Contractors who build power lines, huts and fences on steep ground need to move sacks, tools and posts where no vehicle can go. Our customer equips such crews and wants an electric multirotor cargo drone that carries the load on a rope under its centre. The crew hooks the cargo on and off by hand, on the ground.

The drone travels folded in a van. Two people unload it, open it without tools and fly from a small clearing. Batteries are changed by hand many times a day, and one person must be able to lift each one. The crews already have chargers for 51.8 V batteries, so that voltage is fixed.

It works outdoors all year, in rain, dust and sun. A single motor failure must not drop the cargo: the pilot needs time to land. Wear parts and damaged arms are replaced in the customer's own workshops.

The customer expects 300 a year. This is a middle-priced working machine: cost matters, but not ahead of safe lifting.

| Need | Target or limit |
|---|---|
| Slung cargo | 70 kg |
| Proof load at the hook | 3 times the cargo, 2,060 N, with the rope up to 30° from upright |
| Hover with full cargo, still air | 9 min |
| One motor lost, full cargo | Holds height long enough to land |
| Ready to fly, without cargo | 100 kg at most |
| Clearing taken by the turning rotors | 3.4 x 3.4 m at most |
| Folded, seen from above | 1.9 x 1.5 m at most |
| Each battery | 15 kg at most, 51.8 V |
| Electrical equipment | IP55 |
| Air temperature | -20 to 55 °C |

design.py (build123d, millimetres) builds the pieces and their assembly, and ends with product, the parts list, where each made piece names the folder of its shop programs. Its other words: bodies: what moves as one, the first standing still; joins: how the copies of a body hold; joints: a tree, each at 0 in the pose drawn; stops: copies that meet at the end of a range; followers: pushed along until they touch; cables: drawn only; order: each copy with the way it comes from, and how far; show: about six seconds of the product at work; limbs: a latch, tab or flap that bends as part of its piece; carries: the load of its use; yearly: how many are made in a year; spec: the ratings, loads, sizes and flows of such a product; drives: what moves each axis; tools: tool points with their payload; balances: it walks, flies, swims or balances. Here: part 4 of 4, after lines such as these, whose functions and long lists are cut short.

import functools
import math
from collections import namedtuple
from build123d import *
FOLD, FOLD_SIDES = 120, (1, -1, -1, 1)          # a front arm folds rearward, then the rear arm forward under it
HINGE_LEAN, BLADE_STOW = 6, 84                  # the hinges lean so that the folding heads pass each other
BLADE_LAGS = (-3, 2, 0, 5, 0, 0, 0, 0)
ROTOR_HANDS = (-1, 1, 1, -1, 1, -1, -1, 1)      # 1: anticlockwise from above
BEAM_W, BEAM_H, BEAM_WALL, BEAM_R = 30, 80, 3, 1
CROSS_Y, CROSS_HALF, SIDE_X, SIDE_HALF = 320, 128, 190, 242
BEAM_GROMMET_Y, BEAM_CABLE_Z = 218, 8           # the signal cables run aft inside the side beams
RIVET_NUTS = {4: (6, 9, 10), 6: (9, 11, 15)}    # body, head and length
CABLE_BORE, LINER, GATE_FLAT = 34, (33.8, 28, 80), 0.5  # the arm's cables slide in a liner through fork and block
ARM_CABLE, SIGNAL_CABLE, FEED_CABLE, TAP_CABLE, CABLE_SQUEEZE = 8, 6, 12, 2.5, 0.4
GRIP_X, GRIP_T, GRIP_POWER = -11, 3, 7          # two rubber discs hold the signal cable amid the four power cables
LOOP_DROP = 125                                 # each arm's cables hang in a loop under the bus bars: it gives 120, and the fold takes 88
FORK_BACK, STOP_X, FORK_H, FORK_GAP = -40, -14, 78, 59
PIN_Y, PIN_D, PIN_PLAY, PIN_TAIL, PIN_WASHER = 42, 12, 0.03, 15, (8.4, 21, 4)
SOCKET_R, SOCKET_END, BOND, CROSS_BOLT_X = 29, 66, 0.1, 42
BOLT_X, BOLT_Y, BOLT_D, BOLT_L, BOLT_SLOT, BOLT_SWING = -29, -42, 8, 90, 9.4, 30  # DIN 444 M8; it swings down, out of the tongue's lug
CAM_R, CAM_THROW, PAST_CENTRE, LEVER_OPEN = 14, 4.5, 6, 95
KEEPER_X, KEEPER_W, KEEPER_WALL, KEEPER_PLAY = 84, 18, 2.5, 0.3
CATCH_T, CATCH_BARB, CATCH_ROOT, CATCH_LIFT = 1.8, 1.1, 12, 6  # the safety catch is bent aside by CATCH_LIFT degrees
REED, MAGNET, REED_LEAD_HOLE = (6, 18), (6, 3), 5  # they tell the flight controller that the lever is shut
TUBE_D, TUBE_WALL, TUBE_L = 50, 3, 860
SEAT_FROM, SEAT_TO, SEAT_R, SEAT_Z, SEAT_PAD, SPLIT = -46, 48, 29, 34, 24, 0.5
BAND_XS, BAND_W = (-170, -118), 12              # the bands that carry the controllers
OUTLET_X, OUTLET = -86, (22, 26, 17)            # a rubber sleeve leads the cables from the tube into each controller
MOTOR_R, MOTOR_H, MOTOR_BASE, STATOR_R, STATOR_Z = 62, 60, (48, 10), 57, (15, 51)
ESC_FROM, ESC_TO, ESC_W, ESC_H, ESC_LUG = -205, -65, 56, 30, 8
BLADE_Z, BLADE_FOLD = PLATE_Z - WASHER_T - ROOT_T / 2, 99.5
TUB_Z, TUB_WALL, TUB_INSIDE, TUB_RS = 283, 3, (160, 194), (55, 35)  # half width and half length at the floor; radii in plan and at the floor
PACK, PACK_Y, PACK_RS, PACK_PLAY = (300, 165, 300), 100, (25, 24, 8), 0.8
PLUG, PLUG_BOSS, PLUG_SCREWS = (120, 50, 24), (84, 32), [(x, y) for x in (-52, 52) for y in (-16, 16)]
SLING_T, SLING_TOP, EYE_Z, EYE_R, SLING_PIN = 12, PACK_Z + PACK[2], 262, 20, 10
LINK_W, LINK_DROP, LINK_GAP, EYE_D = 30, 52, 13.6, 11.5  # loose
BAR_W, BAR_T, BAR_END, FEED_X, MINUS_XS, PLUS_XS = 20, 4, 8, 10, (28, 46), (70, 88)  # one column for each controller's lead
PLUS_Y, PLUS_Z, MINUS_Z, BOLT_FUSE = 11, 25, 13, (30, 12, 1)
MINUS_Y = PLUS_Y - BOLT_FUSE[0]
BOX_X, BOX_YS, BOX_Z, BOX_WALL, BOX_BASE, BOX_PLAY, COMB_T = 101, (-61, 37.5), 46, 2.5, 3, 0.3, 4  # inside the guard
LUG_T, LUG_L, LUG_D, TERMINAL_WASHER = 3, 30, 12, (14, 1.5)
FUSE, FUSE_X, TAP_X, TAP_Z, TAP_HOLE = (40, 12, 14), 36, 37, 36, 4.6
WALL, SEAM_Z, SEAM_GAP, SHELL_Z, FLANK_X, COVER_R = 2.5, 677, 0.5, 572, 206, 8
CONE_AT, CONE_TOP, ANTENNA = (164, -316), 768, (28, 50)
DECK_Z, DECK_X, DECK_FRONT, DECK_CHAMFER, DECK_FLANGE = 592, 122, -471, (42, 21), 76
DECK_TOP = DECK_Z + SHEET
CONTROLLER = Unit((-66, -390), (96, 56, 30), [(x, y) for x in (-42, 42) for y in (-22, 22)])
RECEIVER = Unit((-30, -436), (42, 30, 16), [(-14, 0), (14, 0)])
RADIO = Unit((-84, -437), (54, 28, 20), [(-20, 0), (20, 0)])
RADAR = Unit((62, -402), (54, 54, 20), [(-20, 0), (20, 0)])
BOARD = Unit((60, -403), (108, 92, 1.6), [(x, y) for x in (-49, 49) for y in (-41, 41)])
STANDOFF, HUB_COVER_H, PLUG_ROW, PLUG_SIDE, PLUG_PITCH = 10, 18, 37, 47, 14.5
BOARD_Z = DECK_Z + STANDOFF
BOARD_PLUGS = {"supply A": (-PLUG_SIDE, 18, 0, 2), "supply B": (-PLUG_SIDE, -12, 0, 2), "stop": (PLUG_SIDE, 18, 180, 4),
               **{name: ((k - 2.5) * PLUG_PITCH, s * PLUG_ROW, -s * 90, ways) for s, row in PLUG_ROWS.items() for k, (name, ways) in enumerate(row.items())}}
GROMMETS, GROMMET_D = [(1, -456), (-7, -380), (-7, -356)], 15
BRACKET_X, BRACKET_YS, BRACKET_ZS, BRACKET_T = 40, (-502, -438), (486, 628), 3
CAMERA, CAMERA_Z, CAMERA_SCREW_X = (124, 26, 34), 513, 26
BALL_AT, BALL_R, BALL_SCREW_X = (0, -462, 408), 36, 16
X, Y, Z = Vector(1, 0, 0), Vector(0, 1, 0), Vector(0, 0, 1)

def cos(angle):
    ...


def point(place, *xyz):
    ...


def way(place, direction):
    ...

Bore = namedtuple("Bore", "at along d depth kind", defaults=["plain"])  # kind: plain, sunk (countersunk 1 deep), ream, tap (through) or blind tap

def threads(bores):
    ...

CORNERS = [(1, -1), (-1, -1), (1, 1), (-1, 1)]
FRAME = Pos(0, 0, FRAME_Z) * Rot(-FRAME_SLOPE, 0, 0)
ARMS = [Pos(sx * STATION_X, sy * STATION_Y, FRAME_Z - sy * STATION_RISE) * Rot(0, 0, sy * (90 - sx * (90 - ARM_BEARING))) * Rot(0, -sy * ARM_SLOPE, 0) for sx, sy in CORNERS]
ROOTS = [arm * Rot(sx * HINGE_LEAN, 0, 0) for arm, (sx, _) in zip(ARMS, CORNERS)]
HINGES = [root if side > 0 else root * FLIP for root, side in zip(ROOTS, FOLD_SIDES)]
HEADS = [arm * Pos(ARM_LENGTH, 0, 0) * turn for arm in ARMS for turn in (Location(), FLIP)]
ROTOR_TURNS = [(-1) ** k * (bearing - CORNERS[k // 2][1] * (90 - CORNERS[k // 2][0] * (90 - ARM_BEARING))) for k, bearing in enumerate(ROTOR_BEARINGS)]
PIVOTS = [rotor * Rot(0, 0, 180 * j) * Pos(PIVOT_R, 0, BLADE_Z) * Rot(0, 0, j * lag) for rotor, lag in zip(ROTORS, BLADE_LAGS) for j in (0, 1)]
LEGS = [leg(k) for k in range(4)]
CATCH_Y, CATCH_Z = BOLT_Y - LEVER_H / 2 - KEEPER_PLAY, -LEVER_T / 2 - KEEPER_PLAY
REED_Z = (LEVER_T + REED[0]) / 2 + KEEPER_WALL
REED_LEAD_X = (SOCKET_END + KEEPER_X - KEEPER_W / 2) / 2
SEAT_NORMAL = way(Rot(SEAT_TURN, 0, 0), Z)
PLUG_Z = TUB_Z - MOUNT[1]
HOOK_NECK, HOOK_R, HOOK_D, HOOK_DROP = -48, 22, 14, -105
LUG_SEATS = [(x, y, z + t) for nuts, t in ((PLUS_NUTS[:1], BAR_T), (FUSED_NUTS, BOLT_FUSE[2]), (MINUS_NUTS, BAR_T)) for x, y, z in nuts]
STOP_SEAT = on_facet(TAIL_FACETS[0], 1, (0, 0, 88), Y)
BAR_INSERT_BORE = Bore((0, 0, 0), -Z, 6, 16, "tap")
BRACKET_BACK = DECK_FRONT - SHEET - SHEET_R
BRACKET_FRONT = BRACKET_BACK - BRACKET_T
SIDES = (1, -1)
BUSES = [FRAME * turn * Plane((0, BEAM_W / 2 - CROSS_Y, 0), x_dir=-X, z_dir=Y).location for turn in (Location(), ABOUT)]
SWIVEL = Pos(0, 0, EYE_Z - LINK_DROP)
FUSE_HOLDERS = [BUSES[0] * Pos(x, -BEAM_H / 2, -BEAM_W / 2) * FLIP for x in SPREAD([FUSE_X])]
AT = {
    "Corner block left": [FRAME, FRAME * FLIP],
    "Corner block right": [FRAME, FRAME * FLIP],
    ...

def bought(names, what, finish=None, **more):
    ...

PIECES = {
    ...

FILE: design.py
    **bought("Bar insert", "threaded tube insert M6 for round tube 25 x 2", "zinc steel", material="steel", grams=12, threads=threads([BAR_INSERT_BORE])),
    **bought("Bar sleeve", "spacer sleeve 6.4 x 8, 36 long, A2", "stainless steel", material="stainless steel"),
    **bought("Bar washer", "wide washer ISO 7093 6.4 x 18 x 1.6 A2", "stainless steel", material="stainless steel"),
    **bought("Tub nut", "blind rivet nut M6, countersunk, A2", "stainless steel", material="stainless steel", set=True, threads=threads([Bore((0, 0, -5), -Z, 6, RIVET_NUTS[6][2] - 5, "tap")])),
    **bought("Shell nut", "blind rivet nut M4, flat head, aluminium", "aluminium", material="aluminium", set=True, threads=threads([Bore((0, 0, -5), -Z, 4, RIVET_NUTS[4][2] - 5, "tap")])),
    **bought("Outlet sleeve", "rubber cable sleeve 22 x 26, 17 long", "black rubber", material="rubber EPDM"),
    **bought("Grommet; Beam grommet", "rubber grommet 12 x 15", "black rubber", material="rubber EPDM"),
    **{k: v for names, what in (
        ("Beam screw, thread lock", "ISO4762 M5x14"), ("Flange screw, thread lock; Deck screw, thread lock; Tail screw", "ISO4762 M5x20"), ("Apron screw", "ISO7380 M5x12"),
        ("Seat screw, thread lock; Band screw, thread lock", "ISO4762 M5x16"), ("Leg bolt; Skid bolt", "ISO4762 M5x40"), ("Hub screw, thread lock", "ISO4762 M5x45"),
        ("Fork screw, thread lock", "ISO4762 M8x30"), ("Tube bolt", "ISO4762 M6x65"), ("Motor screw, thread lock", "ISO4762 M6x14"),
        ("Sling screw, thread lock; Tub screw, thread lock", "ISO4762 M6x20"), ("Sling bolt", "ISO4762 M10x45"), ("Controller screw, thread lock", "ISO4762 M4x16"), ("Camera screw", "ISO4762 M3x10"),
        ("Post bolt", "ISO7380 M5x45"), ("Buffer bolt", "ISO7380 M5x55"), ("Bar screw, thread lock", "ISO7380 M6x50"),
        ("Bracket screw", "ISO7380 M4x10"), ("Shell screw", "ISO7380 M4x8"), ("Socket screw; Cover screw; Keeper screw", "ISO7380 M4x16"), ("Trunnion screw, thread lock", "ISO4026 M5x6"),
        ("Cap screw", "ISO7380 M3x10"), ("Unit screw; Board screw", "ISO7380 M3x8"), ("Side cover screw; Holder screw; Guard screw", "TAPPING 4.2x13"),
        ("Hinge nut", "ISO7040 M8"), ("Tube nut", "ISO7040 M6"), ("Skid nut; Post nut; Buffer nut", "ISO7040 M5"), ("Keeper nut", "ISO10511 M4"), ("Sling nut", "ISO7040 M10"),
        ("Bus nut", "ISO4032 M6"), ("Tub washer", "ISO7089 M6"), ("Deck nut", "CLINCH M4"), ("Standoff", "STANDOFF M3x10"),
        ("Fork dowel", "ISO2338 6x20"), ("Seat key", "ISO2338 6x10"), ("Swing bolt pin", "ISO2338 8x24"),
    ) for k, v in bought(names, what, "stainless steel").items()},
}


# ================================================================ bodies, joins and joints
def one(name, k=0):
    return f"{name}-{k + 1}"


def share(name, k=0, of=1):
    """The numbers of the k-th share of a piece's copies."""
    each = len(AT[name]) // of
    return range(k * each, (k + 1) * each)


def named(names, k=0, of=1):
    return [one(name, i) for name in names.split("; ") for i in share(name, k, of)]


def blade_copy(k):
    hand = ROTOR_HANDS[k // 2]
    return "Blade anticlockwise" if hand > 0 else "Blade clockwise", 2 * ROTOR_HANDS[:k // 2].count(hand) + k % 2


def paired(first, second, how):
    """Each copy of the first piece with its own copy of the second."""
    return [[one(first, k), one(second, k * len(AT[second]) // len(AT[first])), how] for k in range(len(AT[first]))]


def hinge(name, on, moves, place, axis, **more):
    return {"name": name, "type": "hinge", "on": on, "moves": moves, "at": list(place.position), "axis": list(way(place, axis)), **more}


PLACES = ("front left", "front right", "rear left", "rear right")
ROTOR_NAMES = [f"{place} {level} rotor" for place in PLACES for level in ("upper", "lower")]
HANDS = ("left", "right")
BLOCKS, TUBES = ([(f"{piece} {hand}", k) for k in (0, 1) for hand in HANDS] for piece in ("Corner block", "Arm tube"))
TONGUES = [(f"Hinge tongue {HANDS[side < 0]}", k // 2) for k, side in enumerate(FOLD_SIDES)]
BODIES = {"frame": [], "battery latch": ["Battery latch-1"], "sling link": ["Sling link-1", "Sling bolt-1", "Sling nut-1"],
          "swivel": ["Swivel jaw-1", "Sling bolt-2", "Sling nut-2"], "hook": ["Cargo hook-1"]}
JOINTS = [hinge("battery latch", "frame", "battery latch", AT["Battery latch"][0], Z, holds_by=["Detent ball-1", "Battery latch-1"]),
          hinge("sling roll", "frame", "sling link", AT["Sling link"][0], Y, slack=True),
          hinge("sling pitch", "sling link", "swivel", SWIVEL, X, slack=True),
          hinge("hook swivel", "swivel", "hook", SWIVEL, Z)]
STOPS, LIMBS, FOLLOWERS = [], [], []
for k, ball in enumerate(named("Detent ball")):
    name = f"detent {k + 1}"
    BODIES[name] = [ball]
    JOINTS.append({**hinge(name, "frame", name, AT["Detent ball"][k], -Z, range=[0, 1.3]), "type": "slide"})
    FOLLOWERS.append({"joint": name, "between": [ball, "Battery latch-1"], "toward": -1})


CAM_RETREAT = CAM_THROW * (cos(PAST_CENTRE) - cos(LEVER_OPEN - PAST_CENTRE))


def stowed(k):
    """An arm's blades folded together: inward along a front arm, outward beyond a rear one."""
    pose = {}
    for j in (2 * k, 2 * k + 1):
        rotor = ROTOR_NAMES[j]
        pose[rotor] = ROTOR_HANDS[j] * (-1) ** j * (-90 * CORNERS[k][1] - ROTOR_TURNS[j]) % 360
        pose[rotor.replace("rotor", "blade 1")], pose[rotor.replace("rotor", "blade 2")] = BLADE_STOW, -BLADE_STOW - BLADE_LAGS[j]
    return pose


def unlatched(k):
    return {f"{PLACES[k]} lever": LEVER_OPEN, f"{PLACES[k]} springs": CAM_RETREAT / 2, f"{PLACES[k]} bolt": BOLT_SWING}


for k, place in enumerate(PLACES):
    arm, bolt, lever, springs, fold, catch = (f"{place} {word}" for word in ("arm", "bolt", "lever", "springs", "fold", "catch"))
    tongue, (fork, cam, shank, keeper) = one(*TONGUES[k]), (one(name, k) for name in ("Hinge fork", "Latch lever", "Swing bolt", "Lever keeper"))
    seat, pressure = named("Latch washer", k, 4)
    BODIES[arm] = [one(*TUBES[k]), tongue] + named("Hinge bush; Drag ring; Cable grip; Tube bolt; Tube nut; Lever keeper; Keeper screw; Keeper nut; Reed switch; "
                                                   "Motor seat; Seat key; Seat screw, thread lock; Controller band; Band screw, thread lock; Outlet sleeve; Head cap; Tip lamp; Cap screw; "
                                                   "Motor stator; Motor winding; Motor bearing; Motor screw, thread lock; Motor controller; Controller screw, thread lock", k, 4)
    BODIES[bolt], BODIES[lever], BODIES[springs] = [shank, *named("Latch trunnion; Trunnion screw, thread lock", k, 4)], [cam, one("Lever magnet", k)], [seat, one("Latch springs", k), pressure]
    before = {**stowed(k % 2), **stowed(k % 2 + 2), **unlatched(k), **({**unlatched(k - 2), f"{PLACES[k - 2]} fold": FOLD} if k > 1 else {})}
    JOINTS += [hinge(fold, "frame", arm, HINGES[k] * Pos(0, PIN_Y, 0), Z, range=[0, FOLD], after=before, holds_by=[one("Drag ring", k), fork]),
               hinge(bolt, "frame", bolt, AT["Swing bolt"][k], -Z, range=[0, BOLT_SWING], after={lever: LEVER_OPEN, springs: CAM_RETREAT / 2}, holds_by=[seat, tongue]),
               hinge(lever, bolt, lever, AT["Latch lever"][k], -Z, range=[0, LEVER_OPEN], after={catch: CATCH_LIFT}, holds_by=[cam, pressure]),
               {**hinge(springs, bolt, springs, AT["Latch springs"][k], Z, range=[0, CAM_RETREAT], after={lever: LEVER_OPEN}, holds_by=[cam, pressure]), "type": "slide"}]
    root = AT["Lever keeper"][k] * Pos(0, CATCH_Y - CATCH_T / 2, CATCH_ROOT - 1)
    LIMBS.append({"name": catch, "of": keeper, "box": [[-KEEPER_W, CATCH_Y - 10, CATCH_Z - 12], [KEEPER_W, CATCH_Y + 3, CATCH_ROOT - 1.5]],
                  "at": list(root.position), "axis": list(way(root, -X)), "range": [0, CATCH_LIFT]})
    STOPS += [{"joint": joint, "at": at, "between": pair} for joint, at, pair in (
        (fold, 0, [tongue, fork]), (fold, FOLD, [tongue, fork]), (bolt, 0, [shank, tongue]), (bolt, BOLT_SWING, [shank, fork]),
        (lever, 0, [cam, keeper]), (lever, LEVER_OPEN, [cam, shank]), (springs, 0, [seat, tongue]), (springs, CAM_RETREAT, [pressure, cam]))]

for k, rotor in enumerate(ROTOR_NAMES):
    BODIES[rotor] = named("Motor bell; Propeller hub; Clamp plate; Hub screw, thread lock; Blade ring; Blade washer; Blade screw, thread lock", k, 8)
    JOINTS.append(hinge(rotor, f"{PLACES[k // 2]} arm", rotor, AT["Propeller hub"][k], Z * ROTOR_HANDS[k] * (-1) ** k))
    for j in (0, 1):
        name, copy, lag = rotor.replace("rotor", f"blade {j + 1}"), one(*blade_copy(2 * k + j)), j * BLADE_LAGS[k]
        BODIES[name] = [copy, one("Blade bush", 2 * k + j)]
        JOINTS.append(hinge(name, rotor, name, PIVOTS[2 * k + j], Z, range=[-BLADE_FOLD - lag, BLADE_FOLD - lag], holds_by=[one("Blade washer", 4 * k + 2 * j), copy]))
        STOPS += [{"joint": name, "at": s * BLADE_FOLD - lag, "between": [copy, one("Propeller hub", k)]} for s in SIDES]

LEG_SOCKETS = [("Leg socket front", 0), ("Leg socket front", 1), ("Leg socket rear", 0), ("Leg socket rear", 1)]
SKIDS = ["Skid left", "Skid right"]
# Glue is a toughened two-part epoxy, a rubber contact adhesive on pads, seals and combs, and the hub board's potting silicone. Screws that pass through plastics are locked by a dry nylon patch.
JOINS = (paired("Swing bolt pin", "Hinge fork", "press") + paired("Seat key", "Motor seat", "press") + paired("Shell nut", "Nose shell", "stake")
         + paired("Battery pad", "Battery tub", "glue") + paired("Pack seal", "Battery pack", "glue") + paired("Hub cover", "Hub board", "glue") + paired("Bus nut", "Bus holder", "press") + paired("Cable comb", "Bus holder", "glue")
         + paired("Deck nut", "Nose deck", "press") + paired("Standoff", "Nose deck", "press") + paired("Bar insert", "Carry bar", "press")
         + paired("Antenna", "Nose cover", "glue") + paired("Cover vent", "Nose cover", "snap") + [[holder, "Crossbeam-1", "glue"] for holder in named("Fuse holder")]
         + paired("Lever magnet", "Latch lever", "glue") + paired("Reed switch", "Lever keeper", "glue")
         + [[copy, one(*TONGUES[k]), how] for k in range(4) for names, how in (("Hinge bush; Cable grip", "press"), ("Drag ring", "glue")) for copy in named(names, k, 4)]
         + [[copy, one(*TUBES[k]), how] for k in range(4) for names, how in (("Lever keeper", "clamp"), ("Outlet sleeve", "press")) for copy in named(names, k, 4)]
         + [[one(*TUBES[k]), one(*TONGUES[k]), "glue"] for k in range(4)]
         + [[nut, one(f"Side beam {hand}"), "stake"] for k, hand in enumerate(HANDS) for nut in named("Tub nut", k, 2)]
         + [[one(*BLOCKS[k]), beam, "glue"] for k in range(4) for beam in (one("Crossbeam", k // 2), one(f"Side beam {HANDS[k % 2]}"))]
         + [[one("Fork dowel", k), one(*BLOCKS[k // 2]), "press"] for k in range(8)]
         + [[one(*LEG_SOCKETS[k]), one("Leg flange", k), "weld"] for k in range(4)]
         + [[one("Skid sleeve", k), one(SKIDS[k % 2]), "press"] for k in range(4)] + [[one("Cable liner", k), one(*BLOCKS[k]), "glue"] for k in range(4)])


# ================================================================ cables
# Pack rail, 51.8 V: two packs of 44 Ah in parallel, 490 A in a loaded hover and 1,100 A for seconds. Each pack has its own fuse and pre-charge switch,
#   which closes only when a pilot loop runs through both seated packs, so an empty socket is dead; the guarded stop on the remote opens both switches.
#   Sockets are linked and feed the bus bars by 50 mm2. Each controller has its own 16 mm2 pair (61 A in hover, 138 A peak) and 150 A fuse,
#   and three 6 mm2 phase leads to its motor. The motors have no brake and no encoder.
#   Two leads, each with a 4 A fuse under the front crossbeam, feed the hub board. The power cables are black, with a red band on plus. Plugs and bands are not drawn
# 12 V, 3.3 A, from lead A: radio, radar altimeter, both cameras and the four tip lamps, each behind its own resettable fuse.
# 5 V, 2 A, twice: A from the 12 V, B from lead B by its own converter. Either alone runs the flight controller, which feeds the satellite receiver.
# Each arm's signal cable carries a throttle line and an enable line for each controller, the lamp's 12 V, and a loop through the lever's reed switch:
#   the flight controller doesn't arm until all four are shut. CAN runs from the flight controller to the packs' management boards, with stubs to radar and cameras.
# The stop button, for work on the ground, breaks two loops, one from each 5 V; with both broken all eight controllers shut down.
WORLD = Location()
RED, POWER_BLACK, SIGNAL = "red rubber", "black rubber", "grey rubber"


def via(body, place, *points):
    """Points of a cable's way, each (x, y, z, direction), in a place's axes."""
    return [[body, list(point(place, *p[:3])), list(way(place, Vector(p[3]).normalized()))] for p in points]


def cable(d, finish, *ways):
    return {"d": d, "finish": finish, "through": sum(ways, [])}


def from_plug(name, dx=0):
    x, y = BOARD_PLUGS[name][:2]
    return via("frame", Pos(*BOARD.at, BOARD_Z + BOARD.size[2]), (x + dx, y, HUB_COVER_H - 2, Z), (x + dx, y, HUB_COVER_H + 8, Z))


def through_arm(k, across, beside):
    """Through the liner and the grip, and beside the cross bolt into the tube."""
    close = [0.85 * v for v in across]
    return (via("frame", ROOTS[k], (STOP_X - LINER[2] - 3, *close, X), (STOP_X - 12, *close, X))
            + via(f"{PLACES[k]} arm", ROOTS[k], (GRIP_X + 2 * GRIP_T + 2, *across, X), (CROSS_BOLT_X - 8, *beside, X), (CROSS_BOLT_X + 20, *beside, X)))


def into_controller(k, y, z, x_end, y_end):
    """Along the tube, and through the outlet above or below."""
    up = math.copysign(1, z)
    return via(f"{PLACES[k]} arm", HEADS[2 * k], (BAND_XS[0] - 30, y, z, X), (x_end - 26, y_end, up * 4.5, X), (x_end, y_end, up * 30, up * Z), (x_end, y_end, up * SEAT_Z, up * Z))


def through_beam(side, x, dz=0):
    """In at a side beam's front grommet, aft inside it, and out at the rear one."""
    wall, z = SIDE_X - BEAM_W / 2 + BEAM_WALL / 2, BEAM_CABLE_Z + dz
    return via("frame", FRAME, (side * wall, -BEAM_GROMMET_Y, z, (side, 0.3, 0)), (side * x, 24 - BEAM_GROMMET_Y, z, Y),
               (side * x, BEAM_GROMMET_Y - 24, z, Y), (side * wall, BEAM_GROMMET_Y, z, (-side, 0.3, 0)))


def from_lug(bus, seat):
    x, y, z = seat
    return via("frame", BUSES[bus], (x, y - LUG_L, z + LUG_D / 2, -Y), (x, BOX_YS[0] - 4, z + LUG_D / 2, -Y))


def service_loop(k, seat, y, z):
    """From the comb down in a loop, and up to the liner's mouth."""
    bus, root, x = BUSES[k // 2], BUSES[k // 2].inverse() * ROOTS[k], STOP_X - LINER[2] - 35
    spread, up = point(root, x - 2.5 * z, 2.5 * y, 0), way(root, Z)
    start, rise = Vector(seat[0], -LOOP_DROP, seat[2] + LUG_D / 2), spread - up * (LOOP_DROP + spread.Y) / up.Y + X * math.copysign(22, seat[0])
    bottom = (start + rise) / 2 - Y * (rise - start).length * (0.6 if abs(seat[0]) in MINUS_XS else 0.5)
    return via("frame", bus, (*start, -Y), (*bottom, rise - start), (*rise, Y)) + via("frame", ROOTS[k], (x - z, y, -32, Z))


CABLES = []
for k, (sx, sy) in enumerate(CORNERS):
    arm, head, half = f"{PLACES[k]} arm", HEADS[2 * k], sx * sy
    for column, x in enumerate(MINUS_XS + PLUS_XS):
        seat = next(seat for seat in LUG_SEATS if seat[0] == half * x)
        s, up = half * (-1) ** (column // 2), (-1) ** (column + 1)
        y, z = s * GRIP_POWER, up * GRIP_POWER
        CABLES.append(cable(ARM_CABLE, POWER_BLACK, from_lug(k // 2, seat), service_loop(k, seat, 0.85 * y, 0.72 * z),
                            through_arm(k, (y, z), (8 * s, z)), into_controller(k, 8 * s, z, OUTLET_X + 1, 4.3 * s)))
    CABLES.append(cable(4, SIGNAL, via(arm, head, (OUTLET_X + 8, 0, SEAT_Z, -Z), (OUTLET_X + 8, 0, -SEAT_Z, -Z))))
    CABLES.append(cable(3, SIGNAL, via(arm, head, (OUTLET_X + 7.5, 5, SEAT_Z, -Z), (OUTLET_X + 7.5, 5, 16, -Z), (OUTLET_X + 24, 5, 0, X), (SEAT_TO - 10, 0, 0, X))))
    CABLES += [cable(5, POWER_BLACK, via(arm, HEADS[2 * k + j], (ESC_TO, y, SEAT_Z + 6, X), (-MOTOR_BASE[0] + 0.5, y, SEAT_Z + 6, X))) for j in (0, 1) for y in (-7, 0, 7)]
    side = -FOLD_SIDES[k]
    CABLES.append(cable(2.5, SIGNAL, via(arm, ROOTS[k], (KEEPER_X - REED[1] / 2, -side * BOLT_Y, REED_Z, -X), (REED_LEAD_X - 1, side * 32, 6.5, (0, -side, -0.5)),
                                         (REED_LEAD_X, side * 23, 0, -side * Y), (REED_LEAD_X + 14, side * 18, -8, X)),
                        via(arm, head, (BAND_XS[0], 17 * side, -6, X), (OUTLET_X - 22, 12 * side, 8, (1, -0.3 * side, 0.3)), (OUTLET_X - 5.5, 7 * side, 22, Z), (OUTLET_X - 5.5, 7 * side, SEAT_Z, Z))))
    x = (BOARD_PLUGS[f"arm {k + 1}"][0] + BOARD.at[0] + sx * (60 - 10 * sy)) / 2
    over = via("frame", FRAME, (x, -CROSS_Y - 22, 72 + 8 * (sy > 0), (sx * (1.5 - sx), 1, 0)), (sx * (66 - 12 * sy), -CROSS_Y + 34, 56, (0.1 * sx, 1, -0.2)))
    if sy < 0:
        route = over + via("frame", FRAME, (sx * 52, -264, 62, (-sx, 0.3, 0)), (sx * 26, -246, 52, (0, 1, -0.5)), (sx * 50, -226, 42, (sx, 0.2, -0.2)), (sx * 98, -230, 22, (sx, -0.5, -0.7)))
    else:
        route = (over + via("frame", FRAME, (sx * 74, -244, 50, (sx * 0.6, 1, -0.3)), (sx * 130, -224, 22, (sx, 0.1, -0.4))) + through_beam(sx, SIDE_X + 6, -2)
                 + via("frame", FRAME, (sx * 120, 212, 16, (-sx, -0.2, 0)), (sx * 70, 218, 0, (-sx * 0.3, 0.3, -1)), (sx * 96, 236, -14, (sx, 0.6, 0.3))))
    CABLES.append(cable(SIGNAL_CABLE, SIGNAL, from_plug(f"arm {k + 1}"), route, through_arm(k, (0, 0), (-15.5 * side, 0)), into_controller(k, -15.5 * side, 0.1, OUTLET_X - 6.5, 0)))

# Plus is on the right at both sockets, so the rear feeds cross.
UNDER_TUB = PLUG_Z - PLUG[2] / 2
for k, s in enumerate((-1, 1)):
    for seat, x in ((LUG_SEATS[0], -FEED_X), (LUG_SEATS[5], FEED_X)):
        crossing = [(0, 232 + 0.7 * x, 378, (x, -14, -40))] * k
        CABLES.append(cable(FEED_CABLE, POWER_BLACK, from_lug(k, seat), via("frame", WORLD, *crossing, (x, s * 212, TUB_Z + 36, -Z), (x, s * 164, UNDER_TUB, -s * Y),
                                                                      (x, s * (PACK_Y + PLUG[1] / 2), UNDER_TUB, -s * Y))))
CABLES += [cable(d, colour, via("frame", WORLD, (x, PLUG[1] / 2 - PACK_Y, UNDER_TUB, Y), (x, PACK_Y - PLUG[1] / 2, UNDER_TUB, Y)))
           for x, d, colour in ((-48, FEED_CABLE, POWER_BLACK), (48, FEED_CABLE, POWER_BLACK), (36, 5, SIGNAL))]
(GX, GY), (RX, RY), (SX, SY) = GROMMETS
for s, name in zip(SIDES, ("supply B", "supply A")):
    tap, holder = BUSES[0] * Pos(s * TAP_X, 0, 0), FUSE_HOLDERS[s < 0]
    (red, black), ends = (TAP_Z + 1.1, TAP_Z - 1.1), [(s * end * FUSE[0] / 2, FUSE[1] / 2, 0, -s * X) for end in (1, -1)]
    up = lambda dy: via("frame", WORLD, (SX - 2.5 * s, SY + dy + 14, DECK_Z - 12 + dy, -Y), (SX - 2.5 * s, SY + dy, DECK_Z + 1, Z), (SX - 2.5 * s, SY + dy, 628 + 5 * s + dy, Z))
    plug = lambda dx: [[body, at, [-v for v in heading]] for body, at, heading in reversed(from_plug(name, dx))]
    CABLES.append(cable(TAP_CABLE, RED, via("frame", tap, (0, PLUS_Y, PLUS_Z + BAR_T + 1, -Y), (0, MINUS_Y - 10, red, -Y), (0, BOX_YS[0] - 2, red, -Y),
                                            (0, BOX_YS[0] - 24, 12, -Z), (s * 24, BOX_YS[0] - 12, -14, (s, 0.8, -0.2)), (s * 32, -54, -15, Y)), via("frame", holder, ends[0])))
    CABLES.append(cable(TAP_CABLE, RED, via("frame", holder, ends[1]), up(-2.5), plug(-1.3)))
    CABLES.append(cable(TAP_CABLE, POWER_BLACK, via("frame", tap, (0, MINUS_Y - BAR_W / 2, MINUS_Z + BAR_T / 2, -Y), (0, BOX_YS[0] + COMB_T, black, -Y), (0, BOX_YS[0] - 2, black, -Y),
                                                    (-s * 6, BOX_YS[0] - 18, 8, (-s * 0.6, 0.2, -1))), up(2.5), plug(1.3)))
CABLES.append(cable(5, SIGNAL, from_plug("packs"), via("frame", WORLD, (RX + 22, RY + 8, 662, (-1, -0.3, 0)), (RX, RY + 2, 636, -Z), (RX, RY + 2, DECK_Z + 2, -Z), (RX - 8, RY + 16, DECK_Z - 14, (-0.5, 1, 0)),
                                                       (-26, -338, 578, (0, 1, -0.3)), (-22, -300, 520, (0, 0.4, -1)), (-24, -226, 390, (0, 0.4, -1)), (-26, -208, TUB_Z + 36, -Z), (-26, -164, UNDER_TUB, Y), (-26, -PACK_Y - PLUG[1] / 2, UNDER_TUB, Y))))


def unit_top(unit, dx=0, dy=0):
    return unit.at[0] + dx, unit.at[1] + dy, DECK_TOP + unit.size[2]


def onto(unit, dx, dy=0, high=640):
    return via("frame", WORLD, (*unit_top(unit, dx, dy)[:2], high, -Z), (*unit_top(unit, dx, dy), -Z))


def off(unit, dx, dy=0):
    return via("frame", WORLD, (*unit_top(unit, dx, dy), Z), (*unit_top(unit, dx, dy)[:2], 630, Z))


CABLES += [cable(4, SIGNAL, from_plug(name), onto(CONTROLLER, 38, dy, high)) for name, dy, high in (("data", -18, 634), ("upper", -6, 640), ("lower", 6, 646))]
CABLES.append(cable(3.5, SIGNAL, from_plug("radio"), onto(RADIO, 21, 6, 652)))
CABLES += [cable(3.5, SIGNAL, off(unit, dx, 8), onto(CONTROLLER, to, -16, 630)) for unit, dx, to in ((RECEIVER, -12, 26), (RADIO, 12, 18))]
CABLES.append(cable(3.5, SIGNAL, from_plug("radar"), via("frame", WORLD, (RX + 1, RY - 3, 622, -Z), (RX + 1, RY - 3, DECK_Z + 1, -Z), (RX + 14, RY - 8, DECK_Z - 12, (1, -0.3, 0)),
                                                        (RADAR.at[0] - RADAR.size[0] / 2, RY - 10, DECK_Z - 12, X))))
CAMERA_LOOP = [(24, GY, SHELL_Z - 6, X), (62, GY - 10, SHELL_Z - 8, (1, -0.4, 0)), (86, GY - 18, 540, -Z), (66, BRACKET_BACK + 10, CAMERA_Z + 2, (-1, 0, -0.2)), (52, BRACKET_FRONT, CAMERA_Z, -Y)]
TO_CAMERA = [(2.5, BRACKET_FRONT + 16, CAMERA_Z + 14, (0, -0.2, -1)), (2.5, BRACKET_FRONT, CAMERA_Z, -Y)]
for name, s, supply, video in (("camera", 1, CAMERA_LOOP, TO_CAMERA), ("ball", -1, *([(-1.5, BALL_AT[1] + dy, BRACKET_ZS[0], -Z)] for dy in (2, -2)))):
    down = lambda dy, end: via("frame", WORLD, (GX + 2.2 * s - 2, GY + dy - 2, 634, -Z), (GX + 2.2 * s, GY + dy, DECK_Z - 6, -Z), *end)
    CABLES.append(cable(3.5, POWER_BLACK, from_plug(name), down(2, supply)))
    CABLES.append(cable(2.5, POWER_BLACK, off(RADIO, 13 + 3 * s, -8), down(-2.5, video)))
for s in SIDES:
    CABLES.append(cable(2.5, POWER_BLACK, via("frame", WORLD, (s * CONE_AT[0], CONE_AT[1], CONE_TOP - WALL - ANTENNA[1], -Z), (s * (CONE_AT[0] - 16), CONE_AT[1] - 10, 694, (-s, -0.6, 0))),
                        onto(RECEIVER, 4 * s, 0, 660)))
CABLES.append(cable(4, SIGNAL, from_plug("stop"), via("frame", FRAME, (116, -CROSS_Y - 16, 76, (0.2, 1, -0.1)), (128, -CROSS_Y + 50, 56, (0.1, 1, -0.4)), (146, -228, 26, (0.7, 0.5, -0.6))),
                    through_beam(1, SIDE_X - 2, 3.2), via("frame", FRAME, (120, 240, 24, (-0.5, 1, 0.4)), (96, 280, 56, (-1, 0.6, 0.2)), (24, 292, 66, -X)),
                    via("frame", FRAME * STOP_SEAT, (0, 0, -20, Z))))
HOOK_SEAT = EYE_Z - LINK_DROP + HOOK_DROP - HOOK_R + HOOK_D / 2 + 5
CABLES.append(cable(10, "#cfcabb plastic", via("hook", WORLD, (-34, 0, HOOK_SEAT - 46, (1, 0, 0.2)), (8, 0, HOOK_SEAT - 50, (1, 0, 0.3)), (28, 0, HOOK_SEAT - 22, Z), (0, 0, HOOK_SEAT, -X), (-40, 0, HOOK_SEAT - 36, (-0.6, 0, -1))),
                    via("frame", WORLD, (-130, 30, 6, (-1, 0.3, 0)), (-600, 190, 5, (-1, 0.2, 0)), (-1300, 260, 5, (-1, 0.1, 0)))))


# ================================================================ order of assembly
def put(name, ks=None, axis=Z, travel=60):
    """Steps for copies that come along one of their own axes; those that come the same way share a step."""
    steps = {}
    for k in share(name) if ks is None else ks:
        steps.setdefault(tuple(round(v, 4) for v in way(AT[name][k], axis)), []).append(one(name, k))
    return [{"put": names, "from": list(direction), "travel": travel} for direction, names in steps.items()]


def first(name, k=0):
    return [{"put": [one(name, k)]}]


def aside(name, steps, direction, travel):
    return [{"group": name, "steps": steps}, {"put": ["@" + name], "from": list(direction), "travel": travel}]


def frame_end(k):
    return first("Crossbeam", k) + put("Corner block left", [k], X) + put("Corner block right", [k], -X)


def seat_steps(k):
    """A half clamp with its motor, screwed together on the bench."""
    motor = {"put": named("Motor stator; Motor winding; Motor bearing; Motor bell", k, 8), "from": list(way(HEADS[k], Z)), "travel": 40}
    return first("Motor seat", k) + put("Seat key", [k], -Z, 15) + [motor] + put("Motor screw, thread lock", share("Motor screw, thread lock", k, 8))


def arm_steps(k):
    mine = lambda name, **how: put(name, share(name, k, 4), **how)
    steps = first(*TONGUES[k]) + mine("Hinge bush", travel=30) + mine("Drag ring", travel=20)
    for grip in share("Cable grip", k, 4):
        steps += put("Cable grip", [grip], -Z, 20)
    return steps + put(TUBES[k][0], [k // 2], X, 100) + mine("Tube bolt", travel=90) + mine("Tube nut", travel=30)


def head_steps(k):
    """On the hung arm, once its keeper has been slid on."""
    mine = lambda name, **how: put(name, share(name, k, 4), **how)
    steps = mine("Outlet sleeve", travel=30) + mine("Controller band") + mine("Band screw, thread lock") + mine("Motor controller") + mine("Controller screw, thread lock")
    for j in (2 * k, 2 * k + 1):
        steps += aside(f"motor seat {j + 1}", seat_steps(j), way(HEADS[j], SEAT_NORMAL), 80)
    return steps + mine("Seat screw, thread lock") + mine("Tip lamp") + mine("Head cap") + mine("Cap screw")


def skid_steps(side):
    steps = first(SKIDS[side])
    for k in (side, side + 2):
        steps += [{"put": [one("Skid sleeve", k)], "along": one(SKIDS[side])}]
    for k in (side, side + 2):
        steps += aside(f"leg socket {k + 1}", first("Leg flange", k) + put(LEG_SOCKETS[k][0], [side]), way(LEGS[k], -Z), 70) + put("Leg bolt", [k]) + put("Skid nut", [k], travel=25)
    return steps


def beam_steps(k):
    name = f"Side beam {HANDS[k]}"
    return aside(name.lower(), first(name) + put("Tub nut", share("Tub nut", k, 2), travel=20) + put("Beam grommet", share("Beam grommet", k, 2), -Z, 15), FRAME_BACK, 60)


def bus_steps(k):
    """With the arms hung, their leads and the sockets' feeds are drawn through the comb and bolted on."""
    mine = lambda name, **how: put(name, share(name, k, 2), **how)
    steps = [step for name in ("Bus bar", "Fuse bar", "Controller fuse", "Cable lug", "Terminal screw") for step in mine(name, travel=50)]
    return steps + mine("Bus guard", travel=70) + mine("Guard screw", travel=30)


FRAME_UP, FRAME_BACK = way(FRAME, Z), way(FRAME, Y)
ORDER = frame_end(0) + beam_steps(0) + beam_steps(1) + aside("rear end", frame_end(1), FRAME_BACK, 60) + put("Beam screw, thread lock")
for k in (0, 1):
    holder = first("Bus holder", k) + put("Bus nut", share("Bus nut", k, 2), travel=30) + put("Cable comb", [k], travel=20)
    ORDER += aside(f"bus {k + 1}", holder, way(BUSES[k], Z), 40) + put("Holder screw", share("Holder screw", k, 2))
ORDER += put("Fuse holder", axis=Y, travel=20) + put("Sling beam", travel=400) + put("Sling screw, thread lock") + put("Side cover") + put("Side cover screw")
ORDER += aside("carrying bar", first("Carry bar") + put("Bar insert", travel=20) + put("Front post right half", [0], X, 30) + put("Front post left half", [1], -X, 30), FRAME_UP, 100)
ORDER += put("Front post left half", [0], X) + put("Front post right half", [1], -X) + put("Rear post left half", axis=X) + put("Rear post right half", axis=-X)
ORDER += put("Post bolt") + put("Post nut", travel=20) + put("Bar sleeve") + put("Bar washer") + put("Bar screw, thread lock")
ORDER += put("Buffer", travel=20) + put("Buffer bolt", travel=70) + put("Buffer nut", travel=20)
ORDER += put("Fork dowel", travel=30) + put("Cable liner", axis=-Z, travel=100)
for k, place in enumerate(PLACES):
    outward, (seat, pressure) = way(ARMS[k], X), share("Latch washer", k, 4)
    ORDER += aside(f"{place} fork", first("Hinge fork", k) + put("Swing bolt", [k], X, 40) + put("Swing bolt pin", [k], -Z), outward, 40)
    ORDER += put("Fork screw, thread lock", share("Fork screw, thread lock", k, 4), travel=80) + aside(f"{place} arm", arm_steps(k), outward, 100)
    ORDER += put("Hinge pin", [k], travel=130) + put("Drag sleeve", [k], travel=50) + put("Drag springs", [k], travel=35) + put("Hinge washer", [k], travel=25) + put("Hinge nut", [k], travel=25)
    ORDER += put("Latch washer", [seat]) + put("Latch springs", [k]) + put("Latch washer", [pressure])
    ORDER += aside(f"{place} lever", first("Latch lever", k) + put("Lever magnet", [k], travel=15) + put("Latch trunnion", [k], travel=30), outward, 40)
    ORDER += put("Trunnion screw, thread lock", [k], travel=20) + aside(f"{place} keeper", first("Lever keeper", k) + put("Reed switch", [k], travel=30), outward, TUBE_L - KEEPER_X + KEEPER_W)
    ORDER += put("Keeper screw", [k], travel=30) + put("Keeper nut", [k], travel=20) + head_steps(k)
ORDER += bus_steps(0) + bus_steps(1)
ORDER += aside("tub", first("Battery tub") + put("Battery pad") + [{"put": named("Socket mount; Mount eyelet", k, 8), "from": [0, 0, 1], "travel": 20} for k in range(8)], -Z, 330)
ORDER += put("Tub cradle", axis=-Z, travel=300) + put("Tub washer", travel=20) + put("Tub screw, thread lock", travel=30)

ORDER += put("Sling link", axis=-Z) + put("Sling bolt", [0]) + put("Sling nut", [0], travel=25)
ORDER += [{"put": ["Swivel jaw-1", "Cargo hook-1"], "from": [0, 0, -1], "travel": 40}] + put("Sling bolt", [1]) + put("Sling nut", [1], travel=25)
ORDER += put("Battery socket", axis=-Z) + put("Socket screw")
for side in (0, 1):
    ORDER += aside(SKIDS[side].lower(), skid_steps(side), -FRAME_UP, 40)
ORDER += put("Flange screw, thread lock", travel=40) + put("Cross tube") + put("Tee clamp", [0, 2, 4, 6], travel=40) + put("Tee clamp", [1, 3, 5, 7], travel=40)
ORDER += put("Skid bolt") + put("Skid nut", range(4, 12), travel=25)
ORDER += aside("deck", first("Nose deck") + put("Deck nut", travel=20) + put("Standoff", axis=-Z, travel=20) + put("Grommet", travel=20), -FRAME_BACK, 40) + put("Deck screw, thread lock")
ORDER += put("Flight controller") + put("Satellite receiver") + put("Radio") + put("Radar altimeter") + put("Unit screw", travel=30)
ORDER += aside("hub", first("Hub board") + put("Hub cover"), Z, 60) + put("Board screw")
ORDER += [{"group": "shell", "steps": first("Nose shell") + put("Shell nut", travel=15)}, {"put": ["@shell"], "path": [[0, 0, -5], [0, -220, 0]]}] + put("Shell screw")
ORDER += aside("cameras", first("Camera bracket") + put("Ball camera", axis=-Z) + put("Camera screw", [2, 3], travel=20)
               + put("Front camera", axis=-Y) + put("Camera screw", [0, 1]), -Y, 120) + put("Bracket screw")
ORDER += put("Cover spacer", travel=15) + [{"group": "cover", "steps": first("Nose cover") + put("Antenna", axis=-Z, travel=100) + put("Cover vent", travel=15)},
                                           {"put": ["@cover"], "path": [[0, -9, 38], [0, -50, 80]]}]
ORDER += put("Cover screw") + put("Apron screw", travel=15)
ORDER += aside("tail", first("Tail cover") + put("Stop switch") + put("Switch nut", travel=25), FRAME_UP, 100) + put("Tail screw")
ORDER += put("Propeller hub") + put("Blade ring") + put("Blade washer", range(0, 32, 2))
for k in range(16):
    ORDER += [{"put": [one(*blade_copy(k)), one("Blade bush", k)], "from": list(way(PIVOTS[k], Z)), "travel": 40}]
ORDER += put("Blade washer", range(1, 32, 2)) + put("Clamp plate") + put("Hub screw, thread lock") + put("Blade screw, thread lock")
ORDER += [{"put": named("Detent plunger; Detent ball", k, 2), "from": [0, 0, 1], "travel": 30} for k in (0, 1)]
for k in (0, 1):
    ORDER += aside(f"pack {k + 1}", first("Battery pack", k) + put("Pack seal", [k], -Z, 20), Z, 520)
ORDER += put("Battery latch") + put("Thrust washer") + put("Latch screw, thread lock")


# ================================================================ the product
def arms(word, value, ks=range(4)):
    return {f"{PLACES[k]} {word}": value for k in ks}


# It is folded with the packs in, and the second front arm goes back as the first rear arm goes forward:
# with both front arms back alone and the packs out, it would tip on a slope.
STOWED = {name: value for k in range(4) for name, value in stowed(k).items()}
UNLATCHING = [("catch", CATCH_LIFT), ("lever", LEVER_OPEN), ("springs", CAM_RETREAT / 2), ("bolt", BOLT_SWING)]
FOLDING = [(0,), (2, 1), (3,)]
PAYLOAD_KG = 70
HOOK_POINT = [0, 0, HOOK_SEAT - 5]
product = {
    "name": "Heavy coaxial multirotor cargo drone",
    "yearly": 300,
    "pieces": PIECES,
    "bodies": BODIES,
    "joins": JOINS,
    "joints": JOINTS,
    "stops": STOPS,
    "limbs": LIMBS,
    "followers": FOLLOWERS,
    # 0.159 N m an ampere. The stator bears 16 N m (101 A) for good, at 22 kPa in its air gap, and the controller gives 150 A at most.
    "drives": [{"joint": name, "by": [one("Motor stator", k), one("Motor bell", k)], "rated": 16, "peak": 23.8, "speed": 15600} for k, name in enumerate(ROTOR_NAMES)],
    "tools": [{"on": "Cargo hook-1", "at": HOOK_POINT, "payload_kg": PAYLOAD_KG}],
    "balances": True,
    "cables": CABLES,
    "order": ORDER,
    "show": [{"move": STOWED, "seconds": 0.4},
             *({"move": arms(*step), "seconds": 0.1} for step in UNLATCHING),
             *({"move": arms("fold", FOLD, ks), "seconds": 0.4} for ks in FOLDING),
             *({"move": arms("fold", 0, ks), "seconds": 0.4} for ks in reversed(FOLDING)),
             *({"move": arms(word, 0), "seconds": 0.1} for word, _ in reversed(UNLATCHING)),
             {"move": {name: 0 for name in STOWED if "blade" in name}, "seconds": 0.3},
             {"move": {**{name: 720 for name in ROTOR_NAMES}, "sling roll": 15, "sling pitch": 10, "hook swivel": 45}, "seconds": 1, "steady": True},
             {"move": {**{name: 2160 for name in ROTOR_NAMES}, "sling roll": 0, "sling pitch": 0, "hook swivel": 0}, "seconds": 1.6, "steady": True}],
    "carries": [{"on": ["Cargo hook-1"], "newtons": round(9.81 * PAYLOAD_KG)}],
    "spec": {"grams": 83000, "volts": 51.8, "watts": 25500, "run_hours": 0.15, "ip": 55, "use": "outdoor", "celsius": [-20, 55], "rpm": 2600,
             "loads": [{"on": "Cargo hook-1", "newtons": round(3 * 9.81 * PAYLOAD_KG), "way": [0, 0, -1], "at": HOOK_POINT}]},
}
